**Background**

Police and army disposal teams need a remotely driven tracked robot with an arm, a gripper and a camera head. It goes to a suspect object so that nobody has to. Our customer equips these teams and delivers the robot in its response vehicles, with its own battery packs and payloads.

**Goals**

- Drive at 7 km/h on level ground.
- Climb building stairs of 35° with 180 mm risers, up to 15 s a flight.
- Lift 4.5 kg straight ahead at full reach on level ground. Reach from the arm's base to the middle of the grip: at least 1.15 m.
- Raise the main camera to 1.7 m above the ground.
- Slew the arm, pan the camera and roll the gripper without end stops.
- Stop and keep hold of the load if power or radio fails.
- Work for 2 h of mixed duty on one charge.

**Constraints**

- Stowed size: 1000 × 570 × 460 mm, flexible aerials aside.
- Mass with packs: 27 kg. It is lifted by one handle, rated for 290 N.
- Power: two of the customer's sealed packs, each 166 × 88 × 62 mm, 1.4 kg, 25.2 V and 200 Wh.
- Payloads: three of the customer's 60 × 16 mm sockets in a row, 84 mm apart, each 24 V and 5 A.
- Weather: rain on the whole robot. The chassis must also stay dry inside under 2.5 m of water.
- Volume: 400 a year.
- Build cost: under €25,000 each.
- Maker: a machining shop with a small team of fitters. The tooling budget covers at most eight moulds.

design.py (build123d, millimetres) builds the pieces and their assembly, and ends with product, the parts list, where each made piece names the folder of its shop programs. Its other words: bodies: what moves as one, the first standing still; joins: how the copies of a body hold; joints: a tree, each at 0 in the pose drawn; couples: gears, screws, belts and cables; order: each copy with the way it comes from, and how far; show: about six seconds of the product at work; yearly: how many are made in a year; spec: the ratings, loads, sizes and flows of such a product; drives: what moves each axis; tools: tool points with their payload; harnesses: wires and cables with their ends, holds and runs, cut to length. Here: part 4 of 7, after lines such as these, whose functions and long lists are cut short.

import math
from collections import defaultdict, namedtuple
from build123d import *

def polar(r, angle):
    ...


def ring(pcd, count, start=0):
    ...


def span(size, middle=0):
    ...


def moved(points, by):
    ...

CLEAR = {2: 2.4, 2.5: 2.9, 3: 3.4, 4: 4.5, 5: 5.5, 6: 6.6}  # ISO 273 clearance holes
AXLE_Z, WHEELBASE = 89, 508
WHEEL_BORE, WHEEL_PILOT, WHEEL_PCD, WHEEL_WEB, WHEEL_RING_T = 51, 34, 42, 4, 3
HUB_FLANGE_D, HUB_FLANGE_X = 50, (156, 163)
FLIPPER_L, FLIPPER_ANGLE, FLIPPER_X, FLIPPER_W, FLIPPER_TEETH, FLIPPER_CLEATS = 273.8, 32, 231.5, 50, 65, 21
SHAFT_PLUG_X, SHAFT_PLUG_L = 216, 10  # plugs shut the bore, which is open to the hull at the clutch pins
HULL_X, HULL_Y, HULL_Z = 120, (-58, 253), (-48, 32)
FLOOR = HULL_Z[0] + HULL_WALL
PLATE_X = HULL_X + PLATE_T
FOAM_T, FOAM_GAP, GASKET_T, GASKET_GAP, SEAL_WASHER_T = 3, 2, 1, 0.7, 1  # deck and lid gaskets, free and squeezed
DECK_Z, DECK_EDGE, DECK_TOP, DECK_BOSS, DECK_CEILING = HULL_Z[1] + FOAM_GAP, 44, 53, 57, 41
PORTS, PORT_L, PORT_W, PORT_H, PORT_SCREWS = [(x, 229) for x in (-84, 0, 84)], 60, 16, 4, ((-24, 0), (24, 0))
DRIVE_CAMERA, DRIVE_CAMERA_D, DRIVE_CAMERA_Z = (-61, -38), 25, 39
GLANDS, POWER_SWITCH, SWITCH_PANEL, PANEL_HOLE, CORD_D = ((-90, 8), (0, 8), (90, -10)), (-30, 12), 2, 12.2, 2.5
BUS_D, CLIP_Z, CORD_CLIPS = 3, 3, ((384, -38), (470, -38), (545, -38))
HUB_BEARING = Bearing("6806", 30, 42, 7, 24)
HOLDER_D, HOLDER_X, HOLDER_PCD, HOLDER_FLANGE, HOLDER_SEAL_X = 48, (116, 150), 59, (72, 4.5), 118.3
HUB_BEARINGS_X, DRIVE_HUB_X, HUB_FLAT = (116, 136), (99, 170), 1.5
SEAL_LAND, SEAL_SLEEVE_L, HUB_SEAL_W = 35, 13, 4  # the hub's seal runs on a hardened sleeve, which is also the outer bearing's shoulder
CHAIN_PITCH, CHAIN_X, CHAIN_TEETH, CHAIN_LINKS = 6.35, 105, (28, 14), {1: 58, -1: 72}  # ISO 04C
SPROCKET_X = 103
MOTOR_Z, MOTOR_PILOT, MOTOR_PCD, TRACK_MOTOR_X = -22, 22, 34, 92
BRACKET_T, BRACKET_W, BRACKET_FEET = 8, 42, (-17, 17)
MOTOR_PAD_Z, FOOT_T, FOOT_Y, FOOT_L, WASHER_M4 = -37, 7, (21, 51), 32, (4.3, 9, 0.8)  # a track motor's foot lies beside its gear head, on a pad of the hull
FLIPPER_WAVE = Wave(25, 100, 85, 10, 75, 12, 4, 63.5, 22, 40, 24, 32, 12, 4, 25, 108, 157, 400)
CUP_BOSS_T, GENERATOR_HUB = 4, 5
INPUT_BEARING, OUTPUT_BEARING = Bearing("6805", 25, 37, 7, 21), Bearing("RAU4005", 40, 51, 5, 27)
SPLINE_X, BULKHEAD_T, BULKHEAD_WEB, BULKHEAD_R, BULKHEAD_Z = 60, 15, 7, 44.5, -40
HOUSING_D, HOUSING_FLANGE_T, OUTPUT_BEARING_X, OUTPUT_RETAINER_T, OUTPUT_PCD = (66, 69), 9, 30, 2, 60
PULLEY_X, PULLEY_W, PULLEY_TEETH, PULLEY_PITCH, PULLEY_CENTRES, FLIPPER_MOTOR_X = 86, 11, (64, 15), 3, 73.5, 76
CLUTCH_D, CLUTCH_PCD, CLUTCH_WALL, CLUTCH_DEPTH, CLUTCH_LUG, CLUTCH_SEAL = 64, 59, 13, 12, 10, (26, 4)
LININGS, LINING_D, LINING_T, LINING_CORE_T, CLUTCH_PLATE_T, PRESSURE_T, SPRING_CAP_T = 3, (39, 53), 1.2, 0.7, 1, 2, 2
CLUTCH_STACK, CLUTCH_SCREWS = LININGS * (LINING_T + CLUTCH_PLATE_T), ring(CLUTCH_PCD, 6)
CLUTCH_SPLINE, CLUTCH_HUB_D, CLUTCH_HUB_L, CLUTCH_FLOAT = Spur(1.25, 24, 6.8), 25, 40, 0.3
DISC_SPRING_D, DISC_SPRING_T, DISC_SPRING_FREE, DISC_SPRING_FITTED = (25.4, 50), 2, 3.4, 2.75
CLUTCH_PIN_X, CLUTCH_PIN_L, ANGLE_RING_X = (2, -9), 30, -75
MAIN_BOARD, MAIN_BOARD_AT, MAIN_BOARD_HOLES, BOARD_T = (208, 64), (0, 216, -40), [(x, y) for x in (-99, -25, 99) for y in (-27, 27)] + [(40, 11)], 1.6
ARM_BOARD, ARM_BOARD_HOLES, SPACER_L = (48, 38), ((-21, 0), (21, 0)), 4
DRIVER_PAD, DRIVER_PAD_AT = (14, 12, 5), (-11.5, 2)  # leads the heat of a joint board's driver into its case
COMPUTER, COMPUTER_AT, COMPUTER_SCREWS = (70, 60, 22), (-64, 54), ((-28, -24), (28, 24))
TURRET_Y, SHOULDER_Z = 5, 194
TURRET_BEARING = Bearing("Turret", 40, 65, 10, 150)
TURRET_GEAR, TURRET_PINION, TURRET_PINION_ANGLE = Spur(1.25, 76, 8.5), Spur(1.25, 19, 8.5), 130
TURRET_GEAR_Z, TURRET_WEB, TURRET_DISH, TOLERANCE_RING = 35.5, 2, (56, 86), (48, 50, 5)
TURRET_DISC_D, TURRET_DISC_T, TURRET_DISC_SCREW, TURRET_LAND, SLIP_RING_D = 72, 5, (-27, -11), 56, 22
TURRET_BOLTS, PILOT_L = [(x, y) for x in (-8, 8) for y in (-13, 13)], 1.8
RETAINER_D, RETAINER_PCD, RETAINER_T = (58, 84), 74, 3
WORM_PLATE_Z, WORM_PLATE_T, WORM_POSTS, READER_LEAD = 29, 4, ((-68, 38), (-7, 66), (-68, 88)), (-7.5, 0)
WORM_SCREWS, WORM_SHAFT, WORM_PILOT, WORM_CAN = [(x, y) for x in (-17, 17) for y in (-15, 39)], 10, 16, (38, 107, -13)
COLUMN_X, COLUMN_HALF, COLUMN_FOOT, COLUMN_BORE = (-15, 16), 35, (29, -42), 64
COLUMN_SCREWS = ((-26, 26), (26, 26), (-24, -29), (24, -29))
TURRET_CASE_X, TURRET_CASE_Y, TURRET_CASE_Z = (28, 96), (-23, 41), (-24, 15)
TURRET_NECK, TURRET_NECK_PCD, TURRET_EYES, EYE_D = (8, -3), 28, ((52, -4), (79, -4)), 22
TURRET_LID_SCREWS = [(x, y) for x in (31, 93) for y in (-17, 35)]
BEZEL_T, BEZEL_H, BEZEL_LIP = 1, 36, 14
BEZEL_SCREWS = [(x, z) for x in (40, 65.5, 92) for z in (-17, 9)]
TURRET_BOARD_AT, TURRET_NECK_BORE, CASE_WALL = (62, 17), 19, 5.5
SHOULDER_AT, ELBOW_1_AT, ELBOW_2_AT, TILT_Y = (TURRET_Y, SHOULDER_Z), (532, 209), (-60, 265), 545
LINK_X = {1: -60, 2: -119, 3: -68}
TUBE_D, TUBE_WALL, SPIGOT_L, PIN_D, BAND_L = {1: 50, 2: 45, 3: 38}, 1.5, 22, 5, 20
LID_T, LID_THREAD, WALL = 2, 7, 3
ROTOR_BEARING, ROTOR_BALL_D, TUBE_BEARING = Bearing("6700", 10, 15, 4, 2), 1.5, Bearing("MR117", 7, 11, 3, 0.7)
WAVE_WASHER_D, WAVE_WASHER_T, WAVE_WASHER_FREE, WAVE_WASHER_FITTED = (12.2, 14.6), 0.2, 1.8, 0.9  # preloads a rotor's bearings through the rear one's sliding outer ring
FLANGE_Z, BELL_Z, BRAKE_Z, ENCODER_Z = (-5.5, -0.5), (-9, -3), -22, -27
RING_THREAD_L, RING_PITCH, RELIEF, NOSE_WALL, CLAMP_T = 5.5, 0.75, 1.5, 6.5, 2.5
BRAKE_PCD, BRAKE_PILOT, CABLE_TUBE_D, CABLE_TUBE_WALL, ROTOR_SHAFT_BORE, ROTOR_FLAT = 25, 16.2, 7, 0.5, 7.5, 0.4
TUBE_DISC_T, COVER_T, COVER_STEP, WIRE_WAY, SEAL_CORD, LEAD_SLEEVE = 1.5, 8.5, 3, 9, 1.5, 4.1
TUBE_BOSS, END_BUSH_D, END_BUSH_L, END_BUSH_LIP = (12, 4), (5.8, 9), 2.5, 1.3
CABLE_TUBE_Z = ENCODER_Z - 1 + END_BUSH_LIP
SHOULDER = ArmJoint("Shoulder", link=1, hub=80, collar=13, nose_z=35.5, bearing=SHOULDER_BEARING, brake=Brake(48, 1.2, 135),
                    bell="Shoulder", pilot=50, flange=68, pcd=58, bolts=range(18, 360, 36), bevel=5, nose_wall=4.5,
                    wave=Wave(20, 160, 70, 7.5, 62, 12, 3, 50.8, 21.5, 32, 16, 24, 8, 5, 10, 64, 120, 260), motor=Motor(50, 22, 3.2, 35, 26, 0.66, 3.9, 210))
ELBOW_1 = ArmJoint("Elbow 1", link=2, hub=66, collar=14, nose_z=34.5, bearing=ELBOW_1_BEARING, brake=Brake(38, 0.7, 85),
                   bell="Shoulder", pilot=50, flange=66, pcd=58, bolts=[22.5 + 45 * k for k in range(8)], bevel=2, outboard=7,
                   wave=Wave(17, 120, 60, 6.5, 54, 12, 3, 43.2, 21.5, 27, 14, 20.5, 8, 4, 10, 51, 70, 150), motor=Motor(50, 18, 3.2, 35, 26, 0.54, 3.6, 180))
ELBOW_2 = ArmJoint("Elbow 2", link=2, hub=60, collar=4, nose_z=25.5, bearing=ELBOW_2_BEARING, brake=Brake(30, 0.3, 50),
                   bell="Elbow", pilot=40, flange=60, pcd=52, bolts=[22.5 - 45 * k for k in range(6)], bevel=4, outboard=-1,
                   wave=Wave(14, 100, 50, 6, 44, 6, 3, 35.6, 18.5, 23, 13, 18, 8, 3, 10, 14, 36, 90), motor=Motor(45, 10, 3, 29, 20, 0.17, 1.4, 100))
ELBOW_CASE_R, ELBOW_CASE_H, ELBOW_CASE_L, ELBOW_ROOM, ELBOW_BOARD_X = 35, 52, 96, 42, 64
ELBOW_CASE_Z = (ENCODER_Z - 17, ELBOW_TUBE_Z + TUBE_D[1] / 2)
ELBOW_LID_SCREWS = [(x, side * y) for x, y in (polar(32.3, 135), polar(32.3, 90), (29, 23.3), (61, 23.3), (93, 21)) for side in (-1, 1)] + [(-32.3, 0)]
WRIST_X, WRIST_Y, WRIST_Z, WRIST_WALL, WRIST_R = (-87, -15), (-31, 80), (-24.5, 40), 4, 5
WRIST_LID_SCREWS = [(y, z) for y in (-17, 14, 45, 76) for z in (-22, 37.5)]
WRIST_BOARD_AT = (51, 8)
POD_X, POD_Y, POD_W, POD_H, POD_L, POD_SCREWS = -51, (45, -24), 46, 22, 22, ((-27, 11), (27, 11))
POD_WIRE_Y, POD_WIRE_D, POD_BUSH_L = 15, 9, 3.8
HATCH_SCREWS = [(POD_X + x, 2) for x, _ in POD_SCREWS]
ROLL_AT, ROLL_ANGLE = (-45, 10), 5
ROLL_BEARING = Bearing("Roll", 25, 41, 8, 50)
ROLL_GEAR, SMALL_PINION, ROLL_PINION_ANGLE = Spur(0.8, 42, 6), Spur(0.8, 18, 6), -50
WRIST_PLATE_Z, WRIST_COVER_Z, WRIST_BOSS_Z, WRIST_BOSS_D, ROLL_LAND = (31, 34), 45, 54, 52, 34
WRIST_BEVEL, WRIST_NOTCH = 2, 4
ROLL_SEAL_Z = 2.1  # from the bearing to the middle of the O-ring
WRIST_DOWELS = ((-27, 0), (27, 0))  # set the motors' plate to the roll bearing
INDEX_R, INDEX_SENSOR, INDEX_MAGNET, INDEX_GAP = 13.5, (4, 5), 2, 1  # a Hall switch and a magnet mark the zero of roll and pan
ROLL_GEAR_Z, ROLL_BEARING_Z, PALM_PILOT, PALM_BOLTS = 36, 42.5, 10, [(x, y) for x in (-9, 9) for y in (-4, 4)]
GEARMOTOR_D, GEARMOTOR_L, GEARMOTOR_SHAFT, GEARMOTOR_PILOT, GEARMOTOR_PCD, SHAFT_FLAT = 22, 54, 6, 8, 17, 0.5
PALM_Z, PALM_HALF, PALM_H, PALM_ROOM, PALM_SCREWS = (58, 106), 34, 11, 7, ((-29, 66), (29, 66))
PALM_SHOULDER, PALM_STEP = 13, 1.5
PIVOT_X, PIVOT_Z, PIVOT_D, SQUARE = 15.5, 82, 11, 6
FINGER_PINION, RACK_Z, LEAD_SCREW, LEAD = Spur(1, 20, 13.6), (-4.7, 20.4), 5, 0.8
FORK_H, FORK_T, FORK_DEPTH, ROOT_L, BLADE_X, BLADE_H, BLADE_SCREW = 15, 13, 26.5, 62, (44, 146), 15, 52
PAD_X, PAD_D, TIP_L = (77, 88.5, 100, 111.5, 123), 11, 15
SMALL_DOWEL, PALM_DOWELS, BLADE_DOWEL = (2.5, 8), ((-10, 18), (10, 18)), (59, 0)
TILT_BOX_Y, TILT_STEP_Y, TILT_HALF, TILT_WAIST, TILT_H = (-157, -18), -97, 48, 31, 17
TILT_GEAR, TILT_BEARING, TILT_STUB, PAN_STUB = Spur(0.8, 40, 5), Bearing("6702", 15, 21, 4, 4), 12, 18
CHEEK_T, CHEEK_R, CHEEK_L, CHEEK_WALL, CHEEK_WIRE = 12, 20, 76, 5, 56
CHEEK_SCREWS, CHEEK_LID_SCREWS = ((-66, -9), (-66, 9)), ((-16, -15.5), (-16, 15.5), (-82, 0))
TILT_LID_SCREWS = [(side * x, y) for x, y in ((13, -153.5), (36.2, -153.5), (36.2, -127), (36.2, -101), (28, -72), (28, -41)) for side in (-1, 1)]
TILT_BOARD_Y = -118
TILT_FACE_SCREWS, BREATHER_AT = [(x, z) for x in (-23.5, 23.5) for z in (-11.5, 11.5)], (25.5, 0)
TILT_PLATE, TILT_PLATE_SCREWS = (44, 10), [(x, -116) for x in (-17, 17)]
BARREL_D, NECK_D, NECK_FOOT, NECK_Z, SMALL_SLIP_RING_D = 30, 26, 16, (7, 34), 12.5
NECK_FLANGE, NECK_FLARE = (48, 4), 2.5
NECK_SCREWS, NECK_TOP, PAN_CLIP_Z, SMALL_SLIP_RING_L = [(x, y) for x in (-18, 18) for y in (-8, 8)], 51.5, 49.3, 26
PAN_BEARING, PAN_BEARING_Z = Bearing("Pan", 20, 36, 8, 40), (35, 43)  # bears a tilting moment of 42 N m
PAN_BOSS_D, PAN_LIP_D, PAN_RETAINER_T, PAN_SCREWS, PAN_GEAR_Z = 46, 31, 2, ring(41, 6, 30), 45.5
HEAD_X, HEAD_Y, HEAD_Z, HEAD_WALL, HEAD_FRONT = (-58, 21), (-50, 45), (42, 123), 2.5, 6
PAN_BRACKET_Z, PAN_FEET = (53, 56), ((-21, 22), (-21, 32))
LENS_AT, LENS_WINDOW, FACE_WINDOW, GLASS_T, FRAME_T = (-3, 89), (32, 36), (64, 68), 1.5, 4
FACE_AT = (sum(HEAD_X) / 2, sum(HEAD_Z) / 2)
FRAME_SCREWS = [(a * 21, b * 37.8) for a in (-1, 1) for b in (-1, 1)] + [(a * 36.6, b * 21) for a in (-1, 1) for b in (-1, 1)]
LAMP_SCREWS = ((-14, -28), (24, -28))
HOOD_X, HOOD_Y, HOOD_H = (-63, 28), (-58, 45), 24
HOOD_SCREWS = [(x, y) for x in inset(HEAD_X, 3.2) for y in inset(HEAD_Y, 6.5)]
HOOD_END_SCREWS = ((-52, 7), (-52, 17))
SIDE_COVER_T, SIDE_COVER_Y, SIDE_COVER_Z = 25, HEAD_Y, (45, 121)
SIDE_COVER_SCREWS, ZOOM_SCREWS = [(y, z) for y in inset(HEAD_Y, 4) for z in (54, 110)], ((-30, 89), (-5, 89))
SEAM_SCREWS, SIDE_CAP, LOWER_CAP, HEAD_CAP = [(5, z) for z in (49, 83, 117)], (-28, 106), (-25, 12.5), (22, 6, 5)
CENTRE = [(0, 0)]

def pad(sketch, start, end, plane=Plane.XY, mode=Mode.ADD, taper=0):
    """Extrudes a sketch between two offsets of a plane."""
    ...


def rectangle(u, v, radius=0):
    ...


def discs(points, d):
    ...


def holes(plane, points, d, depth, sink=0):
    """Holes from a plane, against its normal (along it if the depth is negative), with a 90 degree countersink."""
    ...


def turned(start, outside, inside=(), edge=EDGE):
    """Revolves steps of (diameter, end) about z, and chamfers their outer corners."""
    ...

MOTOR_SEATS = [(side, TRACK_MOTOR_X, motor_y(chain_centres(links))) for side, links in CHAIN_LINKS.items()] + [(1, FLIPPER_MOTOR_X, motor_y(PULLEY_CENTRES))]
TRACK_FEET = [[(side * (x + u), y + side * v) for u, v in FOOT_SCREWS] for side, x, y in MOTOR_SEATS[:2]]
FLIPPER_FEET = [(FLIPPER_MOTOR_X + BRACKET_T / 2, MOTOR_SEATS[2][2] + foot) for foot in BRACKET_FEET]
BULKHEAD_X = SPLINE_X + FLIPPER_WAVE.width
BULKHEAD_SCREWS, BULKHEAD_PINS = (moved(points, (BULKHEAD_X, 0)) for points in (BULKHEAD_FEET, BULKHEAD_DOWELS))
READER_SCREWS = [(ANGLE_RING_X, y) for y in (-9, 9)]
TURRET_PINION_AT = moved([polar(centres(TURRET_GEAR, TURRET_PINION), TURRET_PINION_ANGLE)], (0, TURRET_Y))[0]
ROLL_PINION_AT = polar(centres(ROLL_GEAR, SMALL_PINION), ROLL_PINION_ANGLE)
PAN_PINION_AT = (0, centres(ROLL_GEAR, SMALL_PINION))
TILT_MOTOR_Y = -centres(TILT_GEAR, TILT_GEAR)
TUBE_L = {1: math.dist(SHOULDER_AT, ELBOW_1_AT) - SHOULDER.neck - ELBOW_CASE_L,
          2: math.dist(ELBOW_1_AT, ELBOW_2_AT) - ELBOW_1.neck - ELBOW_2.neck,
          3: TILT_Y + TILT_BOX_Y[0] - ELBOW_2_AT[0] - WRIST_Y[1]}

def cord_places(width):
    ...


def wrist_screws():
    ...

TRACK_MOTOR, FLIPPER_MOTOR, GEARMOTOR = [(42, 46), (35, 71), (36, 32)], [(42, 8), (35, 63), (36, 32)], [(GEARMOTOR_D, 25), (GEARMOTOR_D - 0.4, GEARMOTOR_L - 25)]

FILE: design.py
def make_lamp_array():
    lens = moved([LENS_AT], (-FACE_AT[0], -FACE_AT[1]))[0]
    rows = {28: (-24, 4), 23.5: (-21.5, 3), 19: (-24, 4), 12: (-13.5, 2), 7.5: (-10.5, 1), 3: (-13.5, 2), -3: (-24, 4), -7.5: (-26.5, 4), -13: (-24, 4), -17.5: (-26.5, 5), -22: (-24, 5)}
    with BuildPart() as lamps:
        pad(rectangle(span(FACE_WINDOW[0] - 0.3), span(FACE_WINDOW[1] - 0.3), 4.5) - rectangle(span(LENS_WINDOW[0] + 8, lens[0] + 4), span(LENS_WINDOW[1], lens[1]), 4.5), 0, 1.3)
        pad(discs([(x + 5.2 * k, y) for y, (x, count) in rows.items() for k in range(count)], 3.8), 1, 2.7)
        holes(Plane.XY, LAMP_SCREWS, CLEAR[2.5], -1.3)
    return lamps.part


def make_window():
    with BuildPart() as glass:
        pad(rectangle(span(FACE_WINDOW[0] + 3), span(FACE_WINDOW[1] + 2), 4.5), 0, GLASS_T)
    return glass.part


def make_head_cap():
    d, height, stem = HEAD_CAP
    with BuildPart() as cap:
        turned(-2, [(stem, 0), (d, height)], edge=0)
        fillet(cap.edges().sort_by(Axis.Z)[-1], 2)
    return cap.part


def make_breather():
    with BuildPart() as vent:
        turned(-5, [(5, 0), (9, 6)], edge=0.5)
    return vent.part


def make_finger_pad():
    with BuildPart() as bumper:
        turned(-3.5, [(4.2, 0), (PAD_D, 7)], edge=0)
        fillet(bumper.edges().sort_by(Axis.Z)[-1], 5)
    return bumper.part


# Where each copy goes, what it moves with, and the order in which a fitter puts it there

PLACES, BODIES, JOINS, JOINTS, COUPLES, STAGES, CLIPS = defaultdict(list), defaultdict(list), [], [], [], {}, defaultdict(list)
UP, DOWN, LEFT, RIGHT, AFT, AHEAD = (0, 0, 1), (0, 0, -1), (1, 0, 0), (-1, 0, 0), (0, 1, 0), (0, -1, 0)
OVER = Rot(180, 0, 0)
SIDES = {1: "left", -1: "right"}


def frame(origin, x, z):
    return Plane(origin, x_dir=x, z_dir=z).location


def point(place, *at):
    return [round(v, 3) for v in (place * Pos(*at or (0, 0, 0))).position]


def way(place, direction=UP):
    return [round(v, 6) for v in (place * Pos(*direction)).position - place.position]


def lift(z):
    return Pos(0, 0, z)


def flank(side, x, y=0, z=0):
    """On one side of the chassis: z points outward, x aft."""
    return frame((side * x, y, AXLE_Z + z), AFT, (side, 0, 0))


def meshed(gear, turn, toward, pinion):
    """How far a pinion is turned to mesh with a gear from whose centre it lies at the angle toward."""
    return Rot(0, 0, toward + 180 + (180 + (toward - turn) * gear.teeth) / pinion.teeth)


def copy(piece, body, place):
    PLACES[piece].append(place)
    BODIES[body].append(f"{piece}-{len(PLACES[piece])}")
    return BODIES[body][-1]


def hinge(name, on, place, moves=None, **words):
    JOINTS.append({"name": name, "type": "hinge", "on": on, "moves": moves or name, "at": point(place), "axis": way(place), **words})


def couple(follows, drive, follower, driver, **words):
    COUPLES.append({"follows": follows, "drive": drive, "between": [follower, driver], **words})


class Bench:
    """A sub-assembly, step by step. A piece comes from its own +z unless another of its directions is given.

    What is glued on a shaft or in a bore is held by retaining compound; gears, sprockets and pulleys also sit on a flat."""

    def __init__(self, name):
        self.name, self.steps = name, []

    def step(self, copies, direction, travel, **words):
        straight = self.steps and not {"path", "in_place"} & set(words)
        self.steps.append({"put": copies, **({"from": list(direction), "travel": travel} if straight else {}), **words})

    def put(self, piece, body, place, comes=UP, travel=120, press=None, glue=None, **words):
        name = copy(piece, body, place)
        self.step([name], way(place, comes), travel, **words)
        JOINS.extend([name, other, how] for how, other in (("press", press), ("glue", glue)) if other)
        return name

    def unit(self, parts, comes=UP, travel=120, how="press", **words):
        """The parts of one bought unit, each as (piece, body, place, the copy that it is seated in)."""
        names = [copy(*part[:3]) for part in parts]
        self.step(names, way(parts[0][2], comes), travel, **words)
        JOINS.extend([name, part[3], how] for name, part in zip(names, parts) if part[3:])
        return names

    def bearing(self, b, place, outer, inner, comes=UP, **words):
        """outer and inner: each ring's body, with the copy that it is pressed or glued to if that is there yet."""
        return self.unit([(f"Bearing {b.name} outer", outer[0], place, *outer[1:]), (f"Bearing {b.name} inner", inner[0], place, *inner[1:])], comes, **words)

    def screws(self, piece, body, place, points=CENTRE, travel=None):
        names = [copy(piece, body, place * Pos(*at)) for at in points]
        self.step(names, way(place), travel or float(piece.split("x")[-1]) + 6)
        return names

    def clip(self, piece, body, place, on):
        """A cable clip, stuck to a copy; the cable runs along x."""
        CLIPS[on].append({"by": self.put(piece, body, place, travel=20, glue=on), "at": point(place, 0, 0, CLIP_Z), "along": way(place, LEFT)})

    def wire(self, stage):
        """Harnesses of this stage are laid now."""
        STAGES[stage] = self.steps[-1]["put"][0]

    def take(self, other, direction=UP, travel=200, **words):
        self.steps.append({"group": other.name, "steps": other.steps})
        self.step(["@" + other.name], direction, travel, **words)


def flipped(points):
    """Points of a face as they lie when seen from its other side."""
    return [(u, -v) for u, v in points]


def seat(copies, other, how="press"):
    JOINS.extend([name, other, how] for name in copies)


AXLE = lift(AXLE_Z)
TURRET = Pos(0, TURRET_Y, SHOULDER_Z)
WRIST = Pos(0, *ELBOW_2_AT)
ROLL = WRIST * frame((ROLL_AT[0], 0, ROLL_AT[1]), LEFT, AHEAD)
HEAD = Pos(LINK_X[3], TILT_Y, ELBOW_2_AT[1])
ACROSS, FACING = Plane.YZ.location, Plane.XZ.location


def flipper_frame(side, x):
    return frame((side * x, 0, AXLE_Z), (0, *polar(1, 180 - FLIPPER_ANGLE)), (side, 0, 0))


def joint_frame(j, at, toward):
    return frame((LINK_X[j.link] + j.tube_z, *at), (0, toward[0] - at[0], toward[1] - at[1]), RIGHT)


SPINDLES = {SHOULDER: joint_frame(SHOULDER, SHOULDER_AT, (TILT_Y, SHOULDER_Z)), ELBOW_1: joint_frame(ELBOW_1, ELBOW_1_AT, SHOULDER_AT), ELBOW_2: joint_frame(ELBOW_2, ELBOW_2_AT, (TILT_Y, ELBOW_2_AT[1]))}
HUBS = {SHOULDER: joint_frame(SHOULDER, SHOULDER_AT, ELBOW_1_AT), ELBOW_1: joint_frame(ELBOW_1, ELBOW_1_AT, ELBOW_2_AT), ELBOW_2: joint_frame(ELBOW_2, ELBOW_2_AT, ELBOW_1_AT)}
BOARDS = {"shoulder": TURRET * Pos(*TURRET_BOARD_AT, TURRET_CASE_Z[0] + WALL),
          "elbow": SPINDLES[ELBOW_1] * Pos(ELBOW_BOARD_X, 0, ELBOW_CASE_Z[1] - WALL) * OVER,
          "wrist": WRIST * frame((WRIST_X[0] + WALL, *WRIST_BOARD_AT), UP, LEFT),
          "head": HEAD * frame((0, TILT_BOARD_Y, TILT_H - WALL), AFT, DOWN)}
STERN = AXLE * Pos(0, HULL_Y[1]) * FACING * OVER
SWITCH = STERN * Pos(*flipped([POWER_SWITCH])[0])
WORM_MOTOR = AXLE * Pos(*TURRET_PINION_AT, WORM_PLATE_Z)
COMPUTER_BACK = AXLE * Pos(COMPUTER_AT[0], COMPUTER_AT[1] + COMPUTER[1] / 2, FLOOR)
PODS = (WRIST * Pos(POD_X, POD_Y[0], WRIST_Z[1] + GASKET_GAP + LID_T), WRIST * Pos(POD_X, POD_Y[1], WRIST_Z[0]) * Rot(0, 180, 0))
ROLL_INDEX, PAN_INDEX = ROLL * Pos(0, INDEX_R, ROLL_GEAR_Z - INDEX_GAP) * OVER, HEAD * Pos(0, -INDEX_R, NECK_TOP + INDEX_GAP)
CHEEKS = {side: HEAD * frame((side * TILT_WAIST, 0, 0), AFT, (side, 0, 0)) for side in SIDES}


def fit_board(bench, piece, body, place, cooled_by=None):
    """A driver board on two spacers; place lies on the wall that carries it."""
    if cooled_by:
        bench.put("Driver pad", body, place * Pos(*DRIVER_PAD_AT), glue=cooled_by)
    bench.screws("Board spacer", body, place, ARM_BOARD_HOLES, 80)
    bench.put(piece, body, place * lift(SPACER_L))
    bench.screws("Cap screw M2x8", body, place * lift(SPACER_L + BOARD_T), ARM_BOARD_HOLES)


def fit_lid(bench, piece, body, place, screws, outward=1, screw="Button screw M2.5x8"):
    bench.put(f"{piece} gasket", body, place * lift(GASKET_T * min(outward, 0)), (0, 0, outward), 40)
    place *= lift(GASKET_GAP * outward)
    bench.put(piece, body, place * lift(LID_T * min(outward, 0)), (0, 0, outward), 40)
    bench.screws(screw, body, place * lift(LID_T * outward) * (OVER if outward < 0 else Pos()), screws if outward > 0 else flipped(screws))


def through_floor(robot, screw, points, washer="Sealing washer"):
    underside = AXLE * lift(HULL_Z[0]) * OVER
    robot.screws(washer, "chassis", underside, flipped(points), 20)
    robot.screws(screw, "chassis", underside * lift(SEAL_WASHER_T), flipped(points))


def fit_gearmotor(bench, body, place, wall, output, turn, pieces=("Gear motor", "Gear motor shaft")):
    case, shaft = bench.unit([(pieces[0], body, place), (pieces[1], output, place * turn)], DOWN)
    bench.screws("Sunk screw M3x10" if wall > WALL else "Sunk screw M3x8", body, place * lift(wall), ring(GEARMOTOR_PCD, 2))
    hinge(output, body, place)
    return shaft


def bolt_flexspline(bench, w, body, place):
    bench.screws(f"Cap screw M{w.boss_thread}x{2 * w.boss_thread + 2}", body, place * lift(CUP_BOSS_T), ring(w.boss_pcd, w.boss_screws), 50)


def build_joint(j, fixed, turning):
    """One drive, from its spindle out. The hub's cover goes on later, over the cable."""
    s, h, n, w, rotor = SPINDLES[j], HUBS[j], j.name, j.wave, f"{j.name.lower()} rotor"
    drive, armature, tube_set = (Bench(f"{n.lower()} {what}") for what in ("drive", "armature", "cable tube"))
    spindle = drive.put(f"{n} spindle", fixed, s)
    front = drive.bearing(ROTOR_BEARING, s * lift(j.front_z), (fixed, spindle), (rotor,), DOWN, how="glue")[1]
    drive.put(f"{n} stator", fixed, s * lift(j.stack_z), DOWN, glue=spindle)
    shaft = armature.put(f"{n} rotor shaft", rotor, s)
    armature.put(f"{n} rotor", rotor, s * lift(j.stack_z - 2), DOWN, glue=shaft)
    drive.take(armature, LEFT)
    seat([front], shaft, "glue")
    rear = s * lift(BELL_Z[1] - ROTOR_BEARING.width)
    drive.bearing(ROTOR_BEARING, rear, (fixed,), (rotor, shaft), DOWN)
    drive.put("Wave washer", fixed, rear * lift(-WAVE_WASHER_FITTED), DOWN)
    drive.put(f"{j.bell} end bell", fixed, s, DOWN, glue=spindle)
    drive.put(f"{n} O ring", fixed, s * lift(j.seal_z))
    drive.put(f"{n} seal ring", turning, h)
    race = drive.bearing(j.bearing, s * lift(j.bearing_z), (turning,), (fixed, spindle))[0]
    drive.put(f"{n} clamp ring", fixed, s * lift(j.clamp_z))
    drive.screws("Sunk screw M3x8", fixed, s * lift(j.clamp_z + CLAMP_T), j.clamp_screws)
    seat([race], drive.put(f"{n} hub", turning, h))
    drive.put(f"{n} friction shim", fixed, s * lift(j.nose_z))
    _, spline = drive.unit([(f"{n} flexspline", fixed, s * lift(j.spline_z)), (f"{n} circular spline", turning, h * lift(j.spline_z))])
    bolt_flexspline(drive, w, fixed, s * lift(j.nose_z))
    generator = drive.put(f"{n} wave generator", rotor, s * lift(j.spline_z), glue=shaft)
    brake = drive.unit([(f"{n} brake", fixed, s * lift(BRAKE_Z)), (f"{n} brake hub", rotor, s * lift(BRAKE_Z + 4), shaft)], DOWN, how="glue")[0]
    disc = tube_set.put(f"{n} tube disc", turning, h * lift(j.top_z))
    tube = tube_set.put(f"{n} cable tube", turning, h * lift(CABLE_TUBE_Z), DOWN, glue=disc)
    tube_set.put("Tube end bush", turning, h * lift(j.rim_z - END_BUSH_L), press=tube)
    drive.take(tube_set, RIGHT)
    drive.bearing(TUBE_BEARING, s * lift(BRAKE_Z), (fixed, brake), (turning, tube), DOWN, how="glue")
    drive.screws("Cap screw M3x14", turning, h * lift(j.rim_z), j.disc_screws)
    drive.clip("Bus clip", turning, h * Pos(w.outside / 2 - 6, 0, j.rim_z), disc)
    drive.unit([("Joint encoder", fixed, s * lift(ENCODER_Z)), ("Joint encoder ring", turning, h * lift(ENCODER_Z + 1.5), tube)], DOWN, how="glue")
    drive.put("Tube end bush", turning, h * lift(ENCODER_Z + 1.5) * OVER, press=tube)
    drive.screws("Cap screw M2x20", fixed, s * lift(ENCODER_Z + 2) * OVER, ring(BRAKE_PCD, 3, 60))
    hinge(rotor, fixed, s)
    couple(rotor, n.lower(), generator, spline, ratio=(w.ratio + 1) * (-1 if j is SHOULDER else 1), unit=True)
    return drive


def bolt_joint(bench, j, body):
    bench.screws("Cap screw M3x8", body, SPINDLES[j] * lift(FLANGE_Z[0] - WALL) * OVER, flipped(j.bolts), 90)


def close_joint(bench, j, body):
    top = HUBS[j] * lift(j.rim_z)
    bench.put(f"{j.name} cover", body, top, travel=20)
    bench.screws("Cap screw M3x20", body, top * lift(COVER_T - 3), j.cover_screws)


def join_link(bench, link, place, near, far, far_end):
    """Bonds and pins a link's tube between two spigots, and seals the pins; z runs along the tube, x along its pins."""
    body, length = f"link {link}", TUBE_L[link]
    tube = bench.put(f"Link {link} tube", body, place)
    bench.take(far_end, way(place))
    seat([near, far], tube, "glue")
    for z, end in ((SPIGOT_L / 2, near), (length - SPIGOT_L / 2, far)):
        bench.put(f"Link {link} pin", body, place * lift(z) * Rot(0, 90, 0) * lift(0.2 - TUBE_D[link] / 2), press=end)
        bench.put(f"Link {link} band", body, place * lift(z - BAND_L / 2), glue=tube, in_place="wound")


def build_gripper():
    palm_set, wrist, motors = Bench("palm"), Bench("wrist"), Bench("wrist motors")
    rolled = ROLL * Rot(0, 0, -ROLL_ANGLE)
    flat_on = rolled * frame((0, 0, PIVOT_Z), RIGHT, AFT)
    fingers = {"right finger": flat_on * Pos(PIVOT_X, 0), "left finger": flat_on * Rot(0, 180, 0) * Pos(PIVOT_X, 0)}
    palm = palm_set.put("Palm", "palm", flat_on)
    seat(palm_set.screws("Small dowel", "palm", flat_on * lift(PALM_H - PALM_STEP - 0.5 - SMALL_DOWEL[1]), PALM_DOWELS, 20), palm)
    rack = palm_set.put("Rack", "rack", flat_on)
    pinions = [palm_set.put("Finger pinion", body, place, comes) for (body, place), comes in zip(fingers.items(), (UP, DOWN))]
    palm_set.put("Palm lid", "palm", flat_on * lift(PALM_ROOM))
    palm_set.screws("Cap screw M3x10", "palm", flat_on * lift(PALM_H), moved(PALM_SCREWS, (0, -PIVOT_Z)))
    for body, place in fingers.items():
        finger, face = Bench(body), place * frame((0, FORK_T / 2 + 1, 0), LEFT, AFT)
        root = finger.put("Finger root", body, place)
        finger.put("Small dowel", body, face * Pos(*BLADE_DOWEL, -3.5 - SMALL_DOWEL[1]), press=root)
        blade = finger.put("Finger blade", body, place, AFT)
        finger.screws("Button screw M5x14", body, face, [(BLADE_SCREW, 0)])
        seat(finger.screws("Finger pad", body, face, [(x, 0) for x in PAD_X], 20), blade, "glue")
        palm_set.take(finger, way(place, LEFT))
        palm_set.put("Finger pin", body, place)
        for end in (Pos(), OVER):
            palm_set.screws("Button screw M4x8", body, place * end * lift(FORK_H))
    front = ROLL_BEARING_Z + ROLL_BEARING.width
    cover = wrist.put("Wrist cover", "link 3", ROLL * lift(WRIST_PLATE_Z[1]))
    seat(wrist.screws("Small dowel", "link 3", ROLL * lift(WRIST_PLATE_Z[0] + 0.5 + SMALL_DOWEL[1]) * OVER, WRIST_DOWELS, 20), cover)
    race = wrist.bearing(ROLL_BEARING, ROLL * lift(ROLL_BEARING_Z), ("link 3", cover), ("palm",), DOWN, how="glue")[1]
    spindle = Bench("roll spindle")
    spindle.put("Roll spindle", "palm", rolled * lift(front), press=race)
    spindle.put("Roll O ring", "palm", rolled * lift(front + ROLL_SEAL_Z), DOWN)
    wrist.take(spindle, AHEAD)
    wrist.take(palm_set, AHEAD)
    gear = wrist.put("Roll gear", "palm", rolled * lift(ROLL_GEAR_Z), DOWN)
    wrist.put("Index magnet", "palm", rolled * Pos(0, INDEX_R, ROLL_GEAR_Z), DOWN, glue=gear)
    wrist.screws("Sunk screw M3x30", "palm", rolled * lift(ROLL_GEAR_Z) * OVER, PALM_BOLTS)
    plate, turn = ROLL * lift(WRIST_PLATE_Z[0]), meshed(ROLL_GEAR, -ROLL_ANGLE, ROLL_PINION_ANGLE, SMALL_PINION)
    carrier = motors.put("Wrist plate", "link 3", plate)
    motors.put("Index switch", "link 3", ROLL_INDEX, glue=carrier)
    screw = fit_gearmotor(motors, "link 3", plate, WALL, "lead screw", Pos(), ("Grip motor", "Lead screw"))
    shaft = fit_gearmotor(motors, "link 3", plate * Pos(*ROLL_PINION_AT), WALL, "roll motor", turn, ("Roll motor", "Roll motor shaft"))
    pinion = motors.put("Small pinion", "roll motor", ROLL * Pos(*ROLL_PINION_AT, ROLL_GEAR_Z) * turn, glue=shaft)
    per_degree = math.radians(FINGER_PINION.module * FINGER_PINION.teeth / 2)
    hinge("gripper roll", "link 3", ROLL * lift(front), "palm")
    hinge("fingers", "palm", fingers["right finger"], "right finger", range=[0, 90])
    hinge("left finger", "palm", fingers["left finger"], range=[0, 90])
    JOINTS.append({"name": "rack", "type": "slide", "on": "palm", "moves": "rack", "at": point(flat_on), "axis": AFT, "range": [0, 90 * per_degree]})
    couple("roll motor", "gripper roll", pinion, gear, ratio=-ROLL_GEAR.teeth / SMALL_PINION.teeth)
    couple("rack", "fingers", rack, pinions[0], ratio=per_degree)
    couple("left finger", "rack", pinions[1], rack, ratio=1 / per_degree)
    couple("lead screw", "rack", screw, rack, ratio=360 / LEAD)
    return motors, wrist


def build_head():
    head, neck, pan_drive = Bench("head"), Bench("neck"), Bench("pan drive")
    across = HEAD * ACROSS
    barrel = neck.put("Tilt barrel", "neck", across)
    post = neck.put("Neck post", "neck", HEAD)
    neck.screws("Sunk screw M3x12", "neck", HEAD * lift(NECK_Z[0] + NECK_FLANGE[1]), NECK_SCREWS, 60)
    neck.unit([("Pan slip ring", "neck", HEAD * lift(NECK_TOP) * OVER, post), ("Pan slip ring rotor", "head", HEAD * lift(34))], DOWN, how="glue")
    case = head.put("Head case", "head", HEAD)
    under = HEAD * lift(PAN_BEARING_Z[0])
    head.bearing(PAN_BEARING, under, ("head", case), ("neck", post), DOWN)
    head.put("Pan retainer", "head", under * OVER)
    head.screws("Cap screw M2.5x6", "head", under * OVER * lift(PAN_RETAINER_T), PAN_SCREWS)
    face = HEAD * Pos(FACE_AT[0], HEAD_Y[0], FACE_AT[1]) * FACING
    head.put("Lamp array", "head", face * lift(-3))
    head.screws("Button screw M2.5x6", "head", face * lift(-1.7), LAMP_SCREWS)
    head.put("Zoom camera", "head", HEAD * Pos(HEAD_X[1] - HEAD_WALL, 0, LENS_AT[1]), path=[[0, 16, 0], [0, 0, 80]])
    head.screws("Button screw M3x8", "head", across * lift(HEAD_X[1]), ZOOM_SCREWS)
    glass = head.put("Window", "head", face)
    head.put("Window frame", "head", face, glue=glass)
    head.screws("Cap screw M2x8", "head", face * lift(FRAME_T), FRAME_SCREWS)
    neck.take(head)
    gear_set, past_camera = Bench("pan gear"), [[0, 0, 13.5], [0, 18, 0], [-36, 0, 0], [0, 0, 80]]
    gear = gear_set.put("Pan gear", "neck", HEAD * lift(PAN_GEAR_Z), glue=post)
    gear_set.put("Index magnet", "neck", PAN_INDEX * lift(-INDEX_GAP - INDEX_MAGNET), glue=gear)
    neck.take(gear_set, path=past_camera)
    neck.put("Pan snap ring", "neck", HEAD * lift(PAN_CLIP_Z), path=past_camera)
    turn = meshed(ROLL_GEAR, 0, -90, SMALL_PINION)
    bracket = pan_drive.put("Pan bracket", "head", HEAD, glue="Pan slip ring rotor-1")
    pan_drive.put("Index switch", "head", PAN_INDEX, glue=bracket)
    shaft = fit_gearmotor(pan_drive, "head", HEAD * Pos(*PAN_PINION_AT, PAN_BRACKET_Z[1]) * OVER, WALL, "pan motor", turn)
    pinion = pan_drive.put("Small pinion", "pan motor", HEAD * Pos(*PAN_PINION_AT, PAN_GEAR_Z + SMALL_PINION.width) * OVER * turn, glue=shaft)
    neck.take(pan_drive, path=[[0, 0, 10], [-29, 0, 0], [0, 0, 90]])
    neck.screws("Button screw M3x12", "head", HEAD * lift(HEAD_Z[0]) * OVER, flipped(PAN_FEET))
    neck.wire("head")
    neck.put("Hood gasket", "head", HEAD * lift(HEAD_Z[1]))
    neck.put("Head hood", "head", HEAD * lift(HEAD_Z[1] + GASKET_GAP))
    neck.screws("Cap screw M2.5x8", "head", HEAD * lift(HEAD_Z[1] + GASKET_GAP + WALL), HOOD_SCREWS, 40)
    for side, x in zip((-1, 1), HOOD_X):
        neck.screws("Button screw M2.5x6", "head", HEAD * frame((x, 0, HEAD_Z[1] + GASKET_GAP), AFT, (side, 0, 0)), [(y, side * z) for y, z in HOOD_END_SCREWS])
    cover = neck.put("Head side cover", "head", across * lift(HEAD_X[1]))
    neck.screws("Cap screw M2x4", "head", HEAD * Pos(HEAD_X[1], SIDE_COVER_Y[0]) * FACING, SEAM_SCREWS)
    for place in (across * Pos(*SIDE_CAP, HEAD_X[1] + SIDE_COVER_T), HEAD * Pos(HEAD_X[1] + LOWER_CAP[1], LOWER_CAP[0], SIDE_COVER_Z[0]) * OVER):
        neck.put("Head cap", "head", place, travel=10, glue=cover)
    neck.screws("Cap screw M2.5x8", "head", across * lift(HEAD_X[1] + 4), SIDE_COVER_SCREWS, 40)
    hinge("head pan", "neck", HEAD * lift(HEAD_Z[0]), "head")
    couple("pan motor", "head pan", pinion, gear, ratio=-ROLL_GEAR.teeth / SMALL_PINION.teeth)

    box = Bench("tilt box")
    shell = box.put("Tilt box", "link 3", HEAD)
    box.put("Tilt cable bush", "link 3", CHEEKS[-1] * Pos(-CHEEK_WIRE, 0, -CASE_WALL), glue=shell)
    front = HEAD * Pos(0, TILT_BOX_Y[0]) * FACING
    box.screws("Button screw M2.5x6", "link 3", front, TILT_FACE_SCREWS)
    box.put("Breather", "link 3", front * Pos(*BREATHER_AT), travel=30)
    box.put("Tilt plate", "link 3", HEAD * lift(TILT_H))
    box.screws("Button screw M2.5x6", "link 3", HEAD * lift(TILT_H + LID_T), TILT_PLATE_SCREWS)
    fit_board(box, "Head board", "link 3", BOARDS["head"])
    turn, motor = meshed(TILT_GEAR, 0, 180, TILT_GEAR), CHEEKS[1] * Pos(TILT_MOTOR_Y, 0)
    for side, place in CHEEKS.items():
        cheek = Bench(f"{SIDES[side]} cheek")
        seat(cheek.bearing(TILT_BEARING, place, ("link 3", cheek.put("Tilt cheek", "link 3", place)), ("neck",), DOWN, how="glue")[1:], barrel)
        if side > 0:
            shaft = fit_gearmotor(cheek, "link 3", motor, CHEEK_WALL, "tilt motor", turn)
        else:
            cheek.clip("Bus clip", "link 3", place * Pos(-36, -6, CHEEK_WALL), "Tilt cheek-2")
            box.take(neck, RIGHT)
        box.take(cheek, way(place))
        box.screws("Cap screw M3x10", "link 3", place * lift(CHEEK_WALL), CHEEK_SCREWS)
    slip = box.put("Tilt tolerance ring", "neck", CHEEKS[1] * lift(CHEEK_WALL + 1), press=barrel)
    gear = box.put("Tilt gear", "neck", CHEEKS[1] * lift(CHEEK_WALL + 1), press=slip)
    pinion = box.put("Tilt pinion", "tilt motor", motor * lift(CHEEK_WALL + 1) * turn, glue=shaft)
    fit_lid(box, "Cheek lid", "link 3", CHEEKS[1] * lift(CHEEK_T), CHEEK_LID_SCREWS)
    hinge("head tilt", "link 3", across, "neck", range=[-200, 20], after={"elbow 2": 45})
    couple("tilt motor", "head tilt", pinion, gear, ratio=-1)
    return box


def build_arm():
    """Each link is finished on its own, then they are bolted together joint by joint and the bus is drawn in."""
    link_1, elbow = build_joint(SHOULDER, "turret", "link 1"), Bench("elbow case")
    elbow.put("Elbow case", "link 1", SPINDLES[ELBOW_1])
    fit_board(elbow, "Joint board", "link 1", BOARDS["elbow"], "Elbow case-1")
    elbow.clip("Bus clip", "link 1", SPINDLES[ELBOW_1] * Pos(44, ELBOW_ROOM / 2, -36) * FACING, "Elbow case-1")
    join_link(link_1, 1, HUBS[SHOULDER] * frame((SHOULDER.neck, 0, SHOULDER.tube_z), UP, LEFT), "Shoulder hub-1", "Elbow case-1", elbow)
    link_2 = build_joint(ELBOW_1, "link 1", "link 2")
    join_link(link_2, 2, HUBS[ELBOW_1] * frame((ELBOW_1.neck, 0, ELBOW_1.tube_z), UP, LEFT), "Elbow 1 hub-1", "Elbow 2 hub-1", build_joint(ELBOW_2, "link 3", "link 2"))
    link_3 = Bench("link 3")
    housing = link_3.put("Gripper housing", "link 3", WRIST)
    link_3.put("Pod cable bush", "link 3", PODS[1] * Pos(0, POD_WIRE_Y, -WRIST_WALL - 0.5), glue=housing)
    fit_board(link_3, "Wrist board", "link 3", BOARDS["wrist"])
    link_3.clip("Bus clip", "link 3", WRIST * frame((-57, 40, WRIST_Z[0] + WRIST_WALL + 0.5), AFT, UP), housing)
    join_link(link_3, 3, WRIST * frame((LINK_X[3], WRIST_Y[1], 0), LEFT, AFT), "Gripper housing-1", "Tilt box-1", build_head())
    link_3.wire("link 3")
    fit_lid(link_3, "Cheek lid", "link 3", CHEEKS[-1] * lift(CHEEK_T), CHEEK_LID_SCREWS)
    fit_lid(link_3, "Tilt lid", "link 3", HEAD * lift(-TILT_H), TILT_LID_SCREWS, -1)

    arm, case = Bench("arm"), Bench("turret camera")
    arm.put("Turret column", "turret", TURRET)
    arm.take(link_1, RIGHT)
    bolt_joint(arm, SHOULDER, "turret")
    shell, front = case.put("Turret case", "turret", TURRET), TURRET * Pos(0, TURRET_CASE_Y[0]) * FACING
    fit_board(case, "Joint board", "turret", BOARDS["shoulder"], shell)
    for piece, at in zip(("Turret camera", "Turret lamp"), TURRET_EYES):
        case.put(piece, "turret", front * Pos(*at), glue=shell)
    case.put("Turret bezel", "turret", TURRET * Pos(0, TURRET_CASE_Y[0]), AHEAD)
    case.screws("Cap screw M2x4", "turret", front * lift(BEZEL_T), BEZEL_SCREWS)
    side = TURRET * ACROSS * lift(COLUMN_X[1])
    case.put("Turret neck", "turret", side, DOWN)
    case.screws("Sunk screw M3x16", "turret", side * OVER, flipped(moved(ring(TURRET_NECK_PCD, 4, 45), TURRET_NECK)))
    case.put("Turret cable bush", "turret", side * Pos(*TURRET_NECK), DOWN, glue=shell)
    arm.take(case, LEFT)
    arm.screws("Cap screw M3x10", "turret", side * lift(WALL), COLUMN_SCREWS)
    arm.wire("shoulder")
    close_joint(arm, SHOULDER, "link 1")
    arm.take(link_2, RIGHT)
    bolt_joint(arm, ELBOW_1, "link 1")
    arm.take(link_3, path=[[26, 0, 0], [0, 0, 200]])
    bolt_joint(arm, ELBOW_2, "link 3")
    for part in build_gripper():
        arm.take(part, AHEAD)
    arm.screws("Cap screw M3x16", "link 3", ROLL * lift(WRIST_COVER_Z - WRIST_NOTCH), wrist_screws(), 21)
    fit_lid(arm, "Gripper hatch", "link 3", WRIST * lift(WRIST_Z[1]), HATCH_SCREWS, screw="Cap screw M2.5x8")
    arm.put("Pod cable bush", "link 3", PODS[0] * Pos(0, POD_WIRE_Y, -POD_BUSH_L), glue="Gripper hatch-1")
    for name, place in zip(("upper", "lower"), PODS):
        pod = Bench(f"{name} gripper camera")
        shell = pod.put("Camera pod", "link 3", place)
        pod.put("Pod cable bush", "link 3", place * Pos(0, POD_WIRE_Y), DOWN, glue=shell)
        pod.put("Gripper camera", "link 3", place * Pos(0, 19.5, 11.5) * FACING, glue=shell)
        arm.take(pod, way(place) if name == "upper" else AHEAD, 8)
        arm.screws("Cap screw M2.5x10" if name == "upper" else "Button screw M2.5x6", "link 3", place * lift(LID_T), POD_SCREWS)
    arm.wire("arm")
    for j in (ELBOW_1, ELBOW_2):
        close_joint(arm, j, "link 2")
    fit_lid(arm, "Elbow lid", "link 1", SPINDLES[ELBOW_1] * lift(ELBOW_CASE_Z[0]), ELBOW_LID_SCREWS, -1)
    fit_lid(arm, "Gripper lid", "link 3", WRIST * ACROSS * lift(WRIST_X[1]), WRIST_LID_SCREWS)
    # The controller keeps the links off each other and off the chassis: the shoulder goes below 0 only with the turret turned round.
    hinge("shoulder", "turret", SPINDLES[SHOULDER] * OVER, "link 1", range=[-20, 200])
    hinge("elbow 1", "link 1", SPINDLES[ELBOW_1], "link 2", range=[0, 340])
    hinge("elbow 2", "link 2", SPINDLES[ELBOW_2] * OVER, "link 3", range=[0, 340], after={"shoulder": 90, "elbow 1": 180, "head tilt": -90})
    return arm

def build_deck():
    deck, spindle_set, drive = Bench("deck"), Bench("turret spindle"), Bench("turret drive")
    plate, ceiling = deck.put("Deck", "chassis", AXLE), AXLE * Pos(0, TURRET_Y, DECK_CEILING)
    deck.put("Drive camera", "chassis", AXLE * Pos(*DRIVE_CAMERA, DRIVE_CAMERA_Z))
    for port in PORTS:
        socket = deck.put("Payload port", "chassis", AXLE * Pos(*port, DECK_EDGE))
        deck.screws("Sunk screw M3x10", "chassis", AXLE * Pos(*port, DECK_EDGE + PORT_H), PORT_SCREWS)
        if port != PORTS[-1]:  # the radio takes the last one
            deck.put("Port cap", "chassis", AXLE * Pos(*port, DECK_EDGE + PORT_H), travel=20, press=socket)
    race = deck.bearing(TURRET_BEARING, ceiling, ("chassis", plate), ("turret",), DOWN)[1]
    deck.put("Bearing retainer", "chassis", ceiling * OVER)
    deck.screws("Sunk screw M3x10", "chassis", ceiling * OVER * lift(RETAINER_T), ring(RETAINER_PCD, 8, 22.5))
    spindle = spindle_set.put("Turret spindle", "turret", ceiling * lift(TURRET_BEARING.width), press=race)
    spindle_set.put("Turret O ring", "turret", ceiling * lift(TURRET_BEARING.width + 3), DOWN)
    spindle_set.screws("Button screw M2.5x5", "turret", TURRET * lift(COLUMN_FOOT[1]), [TURRET_DISC_SCREW])
    spindle_set.unit([("Turret slip ring", "turret", ceiling * lift(0.3), spindle), ("Turret slip ring stator", "chassis", AXLE * Pos(0, TURRET_Y, WORM_PLATE_Z))], how="glue")
    deck.take(spindle_set)
    deck.take(build_arm())
    gear_set, level = Bench("turret gear"), AXLE * Pos(0, TURRET_Y, TURRET_GEAR_Z)
    hub = gear_set.put("Turret hub", "turret", level)
    slip = gear_set.put("Tolerance ring", "turret", level, press=hub)
    gear = gear_set.put("Turret gear", "turret", level, press=slip)
    gear_set.put("Turret encoder ring", "turret", level * lift(1), DOWN, glue=hub)
    deck.take(gear_set, DOWN)
    deck.screws("Sunk screw M4x40", "turret", level * lift(-TURRET_WEB) * OVER, TURRET_BOLTS)
    deck.wire("turret")
    fit_lid(deck, "Turret lid", "turret", TURRET * lift(TURRET_CASE_Z[1]), TURRET_LID_SCREWS)
    under, turn = AXLE * lift(WORM_PLATE_Z), meshed(TURRET_GEAR, 0, TURRET_PINION_ANGLE, TURRET_PINION)
    carrier = drive.put("Worm plate", "chassis", under, glue="Turret slip ring stator-1")
    drive.put("Turret encoder", "chassis", under * Pos(0, TURRET_Y, WORM_PLATE_T), glue=carrier)
    shaft = drive.unit([("Turret motor", "chassis", WORM_MOTOR), ("Turret motor shaft", "turret motor", WORM_MOTOR * turn)], DOWN)[1]
    drive.screws("Sunk screw M4x10", "chassis", WORM_MOTOR * lift(WORM_PLATE_T), WORM_SCREWS)
    pinion = drive.put("Turret pinion", "turret motor", AXLE * Pos(*TURRET_PINION_AT, TURRET_GEAR_Z) * turn, glue=shaft)
    deck.screws("Plate spacer", "chassis", AXLE * lift(DECK_CEILING) * OVER, flipped(WORM_POSTS), 40)
    deck.take(drive, DOWN)
    deck.screws("Cap screw M4x20", "chassis", under * OVER, flipped(WORM_POSTS))
    deck.wire("deck")
    hinge("turret", "chassis", ceiling)
    hinge("turret motor", "chassis", WORM_MOTOR)
    couple("turret motor", "turret", pinion, gear, ratio=-TURRET_GEAR.teeth / TURRET_PINION.teeth)
    return deck


def fit_motor(robot, number, name, body, wheel, wheel_x, turn, **words):
    """A chassis motor on its bracket, with its sprocket or pulley. Its tail presses on a rubber rest."""
    side, x, y = MOTOR_SEATS[number]
    unit, place = Bench(body), flank(side, x, y, MOTOR_Z) * Rot(0, 0, 90 - 90 * side)
    track = name == "Track motor"
    sections = TRACK_MOTOR if track else FLIPPER_MOTOR
    tail = x - sum(length for _, length in sections) + sections[-1][1] / 2
    robot.put("Motor rest", "chassis", AXLE * Pos(side * tail, y, FLOOR), glue="Hull-1")
    unit.put("Track motor bracket" if track else "Motor bracket", "chassis", place)
    shaft = unit.unit([(name, "chassis", place), (f"{name} shaft", body, flank(side, x, y, MOTOR_Z) * turn)], DOWN)[1]
    unit.screws("Sunk screw M3x14", "chassis", place * lift(BRACKET_T), ring(MOTOR_PCD, 4))
    driver = unit.put(wheel, body, flank(side, wheel_x, y, MOTOR_Z) * turn, glue=shaft)
    robot.take(unit, **words)
    if track:
        foot = AXLE * lift(MOTOR_PAD_Z + FOOT_T)
        robot.screws("Washer M4", "chassis", foot, TRACK_FEET[number], 80)
        robot.screws("Cap screw M4x14", "chassis", foot * lift(WASHER_M4[2]), TRACK_FEET[number], 80)
    else:
        through_floor(robot, "Button screw M4x12", FLIPPER_FEET, "Slot washer")
    hinge(body, "chassis", flank(1, side * x, y, MOTOR_Z))
    return driver


def toward_motor(number):
    side, _, y = MOTOR_SEATS[number]
    return Rot(0, 0, side * math.degrees(math.atan2(MOTOR_Z, y)))


def fit_track_drive(robot, number, side):
    body, turn = f"{SIDES[side]} track", toward_motor(number)
    holder_set, hub_set = Bench(f"{SIDES[side]} bearing holder"), Bench(f"{SIDES[side]} drive hub")
    holder = holder_set.put("Bearing holder", "chassis", flank(side, PLATE_X))
    inboard, outboard = (flank(side, x) for x in HUB_BEARINGS_X)
    race = holder_set.bearing(HUB_BEARING, outboard, ("chassis", holder), (body,), how="glue")[1]
    holder_set.put("Hub seal", "chassis", flank(side, HOLDER_X[1] - HUB_SEAL_W), press=holder)
    hub = hub_set.put("Drive hub", body, flank(side, HUB_FLANGE_X[1]), press=race)
    hub_set.put("Seal sleeve", body, flank(side, HUB_FLANGE_X[0] - SEAL_SLEEVE_L), DOWN, glue=hub)  # the compound also seals its bore
    hub_set.put("Shaft bush", body, flank(side, DRIVE_HUB_X[1] - 20), press=hub)
    holder_set.take(hub_set, (side, 0, 0))  # on the press, a tube through the holder's empty inboard seat backs the inner ring
    outer, inner = holder_set.bearing(HUB_BEARING, inboard, ("chassis",), (body,), DOWN)  # pressed by its inner ring, with the hub's flange on the anvil
    seat([inner], hub)
    seat([outer], holder, "glue")
    holder_set.put("Holder O ring", "chassis", flank(side, HOLDER_SEAL_X), DOWN)
    robot.take(holder_set, (side, 0, 0))
    robot.screws("Sunk screw M4x10", "chassis", flank(side, PLATE_X + HOLDER_FLANGE[1]), ring(HOLDER_PCD, 6, 30))
    from_inside = [[-side * 20, 0, 0], [0, 0, 120]]
    sprocket = robot.put("Hub sprocket", body, flank(side, CHAIN_X), path=from_inside)
    robot.put("Hub circlip", body, flank(side, SPROCKET_X - 1.5), path=from_inside)
    driver = fit_motor(robot, number, "Track motor", f"{SIDES[side]} motor", "Motor sprocket", CHAIN_X, turn.inverse())
    chain = robot.put(f"{SIDES[side].title()} chain", "chassis", flank(side, CHAIN_X) * turn, in_place="threaded")
    hinge(body, "chassis", flank(1, side * PLATE_X))
    couple(f"{SIDES[side]} motor", body, driver, sprocket, belt=chain)


def fit_flipper_drive(robot):
    gear, clutch, w, turn = Bench("flipper gear"), Bench("clutch"), FLIPPER_WAVE, toward_motor(2)
    bulkhead = gear.put("Gear bulkhead", "chassis", flank(1, BULKHEAD_X))
    races = [gear.bearing(INPUT_BEARING, flank(1, BULKHEAD_X + 1 + k * INPUT_BEARING.width), ("chassis", bulkhead), ("flipper input",), how="glue")[1] for k in (0, 1)]
    sleeve = gear.put("Input sleeve", "flipper input", flank(1, SPLINE_X))
    seat(races, sleeve)
    generator = gear.unit([("Flipper wave generator", "flipper input", flank(1, SPLINE_X), sleeve), ("Flipper circular spline", "chassis", flank(1, SPLINE_X))], DOWN, how="glue")[0]
    # The clutch slips between the drive's peak and the gear's; its two sides are listed in one body
    boss, end = flipper_frame(1, SPLINE_X - w.cup), flank(1, OUTPUT_BEARING_X)
    housing = clutch.put("Gear housing", "chassis", flank(1, SPLINE_X))
    race = clutch.bearing(OUTPUT_BEARING, end, ("chassis", housing), ("flippers",), DOWN)[1]
    clutch.put("Output retainer", "chassis", end * OVER)
    clutch.screws("Sunk screw M3x8", "chassis", end * OVER * lift(OUTPUT_RETAINER_T), ring(OUTPUT_PCD, 6))
    drum = clutch.put("Clutch drum", "flippers", boss, DOWN, press=race)
    clutch.put("Drum snap ring", "flippers", end * lift(OUTPUT_BEARING.width))
    clutch.put("Flipper friction shim", "flippers", boss)
    cup = clutch.put("Flipper flexspline", "flippers", boss * lift(w.cup))
    bolt_flexspline(clutch, w, "flippers", boss)
    floor = boss * lift(-CLUTCH_WALL)
    clutch.put("Clutch seal", "flippers", floor, DOWN, press=drum)
    hub = clutch.put("Clutch hub", "flippers", floor * lift(-CLUTCH_FLOAT), DOWN)
    for k in range(LININGS):
        level = floor * OVER * lift(k * CLUTCH_STACK / LININGS)
        clutch.put("Clutch plate", "flippers", level)
        clutch.put("Clutch lining", "flippers", level * lift(CLUTCH_PLATE_T))
    springs = floor * OVER * lift(CLUTCH_STACK + PRESSURE_T)
    cap = springs * lift(2 * DISC_SPRING_FITTED)
    clutch.put("Pressure plate", "flippers", springs * OVER, DOWN)
    clutch.put("Disc spring", "flippers", springs)
    clutch.put("Disc spring", "flippers", cap * OVER, DOWN)
    clutch.put("Spring cap", "flippers", cap)
    clutch.screws("Button screw M3x12", "flippers", cap * lift(SPRING_CAP_T), CLUTCH_SCREWS)
    gear.take(clutch, RIGHT)
    gear.screws("Cap screw M4x25", "chassis", flank(1, BULKHEAD_X + BULKHEAD_WEB), ring(w.pcd, w.screws, 180 / w.screws))
    pulley = gear.put("Input pulley", "flipper input", flank(1, PULLEY_X), glue=sleeve)
    belt = gear.put("Timing belt", "chassis", flank(1, PULLEY_X) * turn, in_place="threaded")
    seat(robot.screws("Dowel", "chassis", AXLE * lift(BULKHEAD_Z - 4.5), BULKHEAD_PINS, 20), "Hull-1")
    robot.take(gear)
    through_floor(robot, "Button screw M4x16", BULKHEAD_SCREWS)
    driver = fit_motor(robot, 2, "Flipper motor", "flipper motor", "Motor pulley", PULLEY_X, turn, path=[[-PULLEY_W - 1, 0, 0], [0, 0, 200]])
    angle_ring = robot.unit([("Flipper encoder", "chassis", flank(1, ANGLE_RING_X)), ("Flipper encoder ring", "flippers", flank(1, ANGLE_RING_X - 6))], AFT)[1]
    through_floor(robot, "Button screw M4x10", READER_SCREWS)
    shaft = robot.put("Cross shaft", "flippers", flipper_frame(1, 0), travel=450, glue=angle_ring)
    for x in CLUTCH_PIN_X:
        seat([shaft, hub], robot.put("Clutch pin", "flippers", flipper_frame(1, x) * Rot(90, 0, 0) * lift(-CLUTCH_PIN_L / 2)))
    for number, (side, name) in enumerate(SIDES.items(), 1):  # the seals go on over a sleeve that covers the keyways
        robot.put("Shaft seal", f"{name} track", flank(side, DRIVE_HUB_X[1] - 4), press=f"Drive hub-{number}")
        robot.put("Shaft plug", "flippers", flipper_frame(side, SHAFT_PLUG_X), press=shaft)
    hinge("flippers", "chassis", flank(1, 0))
    hinge("flipper input", "chassis", flank(1, BULKHEAD_X))
    couple("flipper input", "flippers", generator, cup, ratio=-w.ratio, unit=True)
    couple("flipper motor", "flipper input", driver, pulley, belt=belt)


def bolt_wheel(bench, body, web):
    bench.put("Wheel ring", body, web)
    bench.screws("Cap screw M4x14", body, web * lift(WHEEL_RING_T), ring(WHEEL_PCD, 6), 80)


def fit_belt(bench, kind, width, body, place):
    """The belt comes from its mould with its facing and cords in it; facing and rubber run round as one."""
    moulding = Bench(f"{kind.lower()} belt {len(PLACES[f'{kind} belt']) + 1}")
    facing = moulding.put(f"{kind} belt facing", body, place)
    moulding.step(cords := [copy(f"{kind} cord band", body, place * at) for at in cord_places(width)], way(place), 2 * width)
    belt = moulding.put(f"{kind} belt", body, place, in_place="poured")
    JOINS.extend([belt, insert, "overmould"] for insert in (facing, *cords))
    bench.take(moulding, in_place="threaded")
    return facing, belt
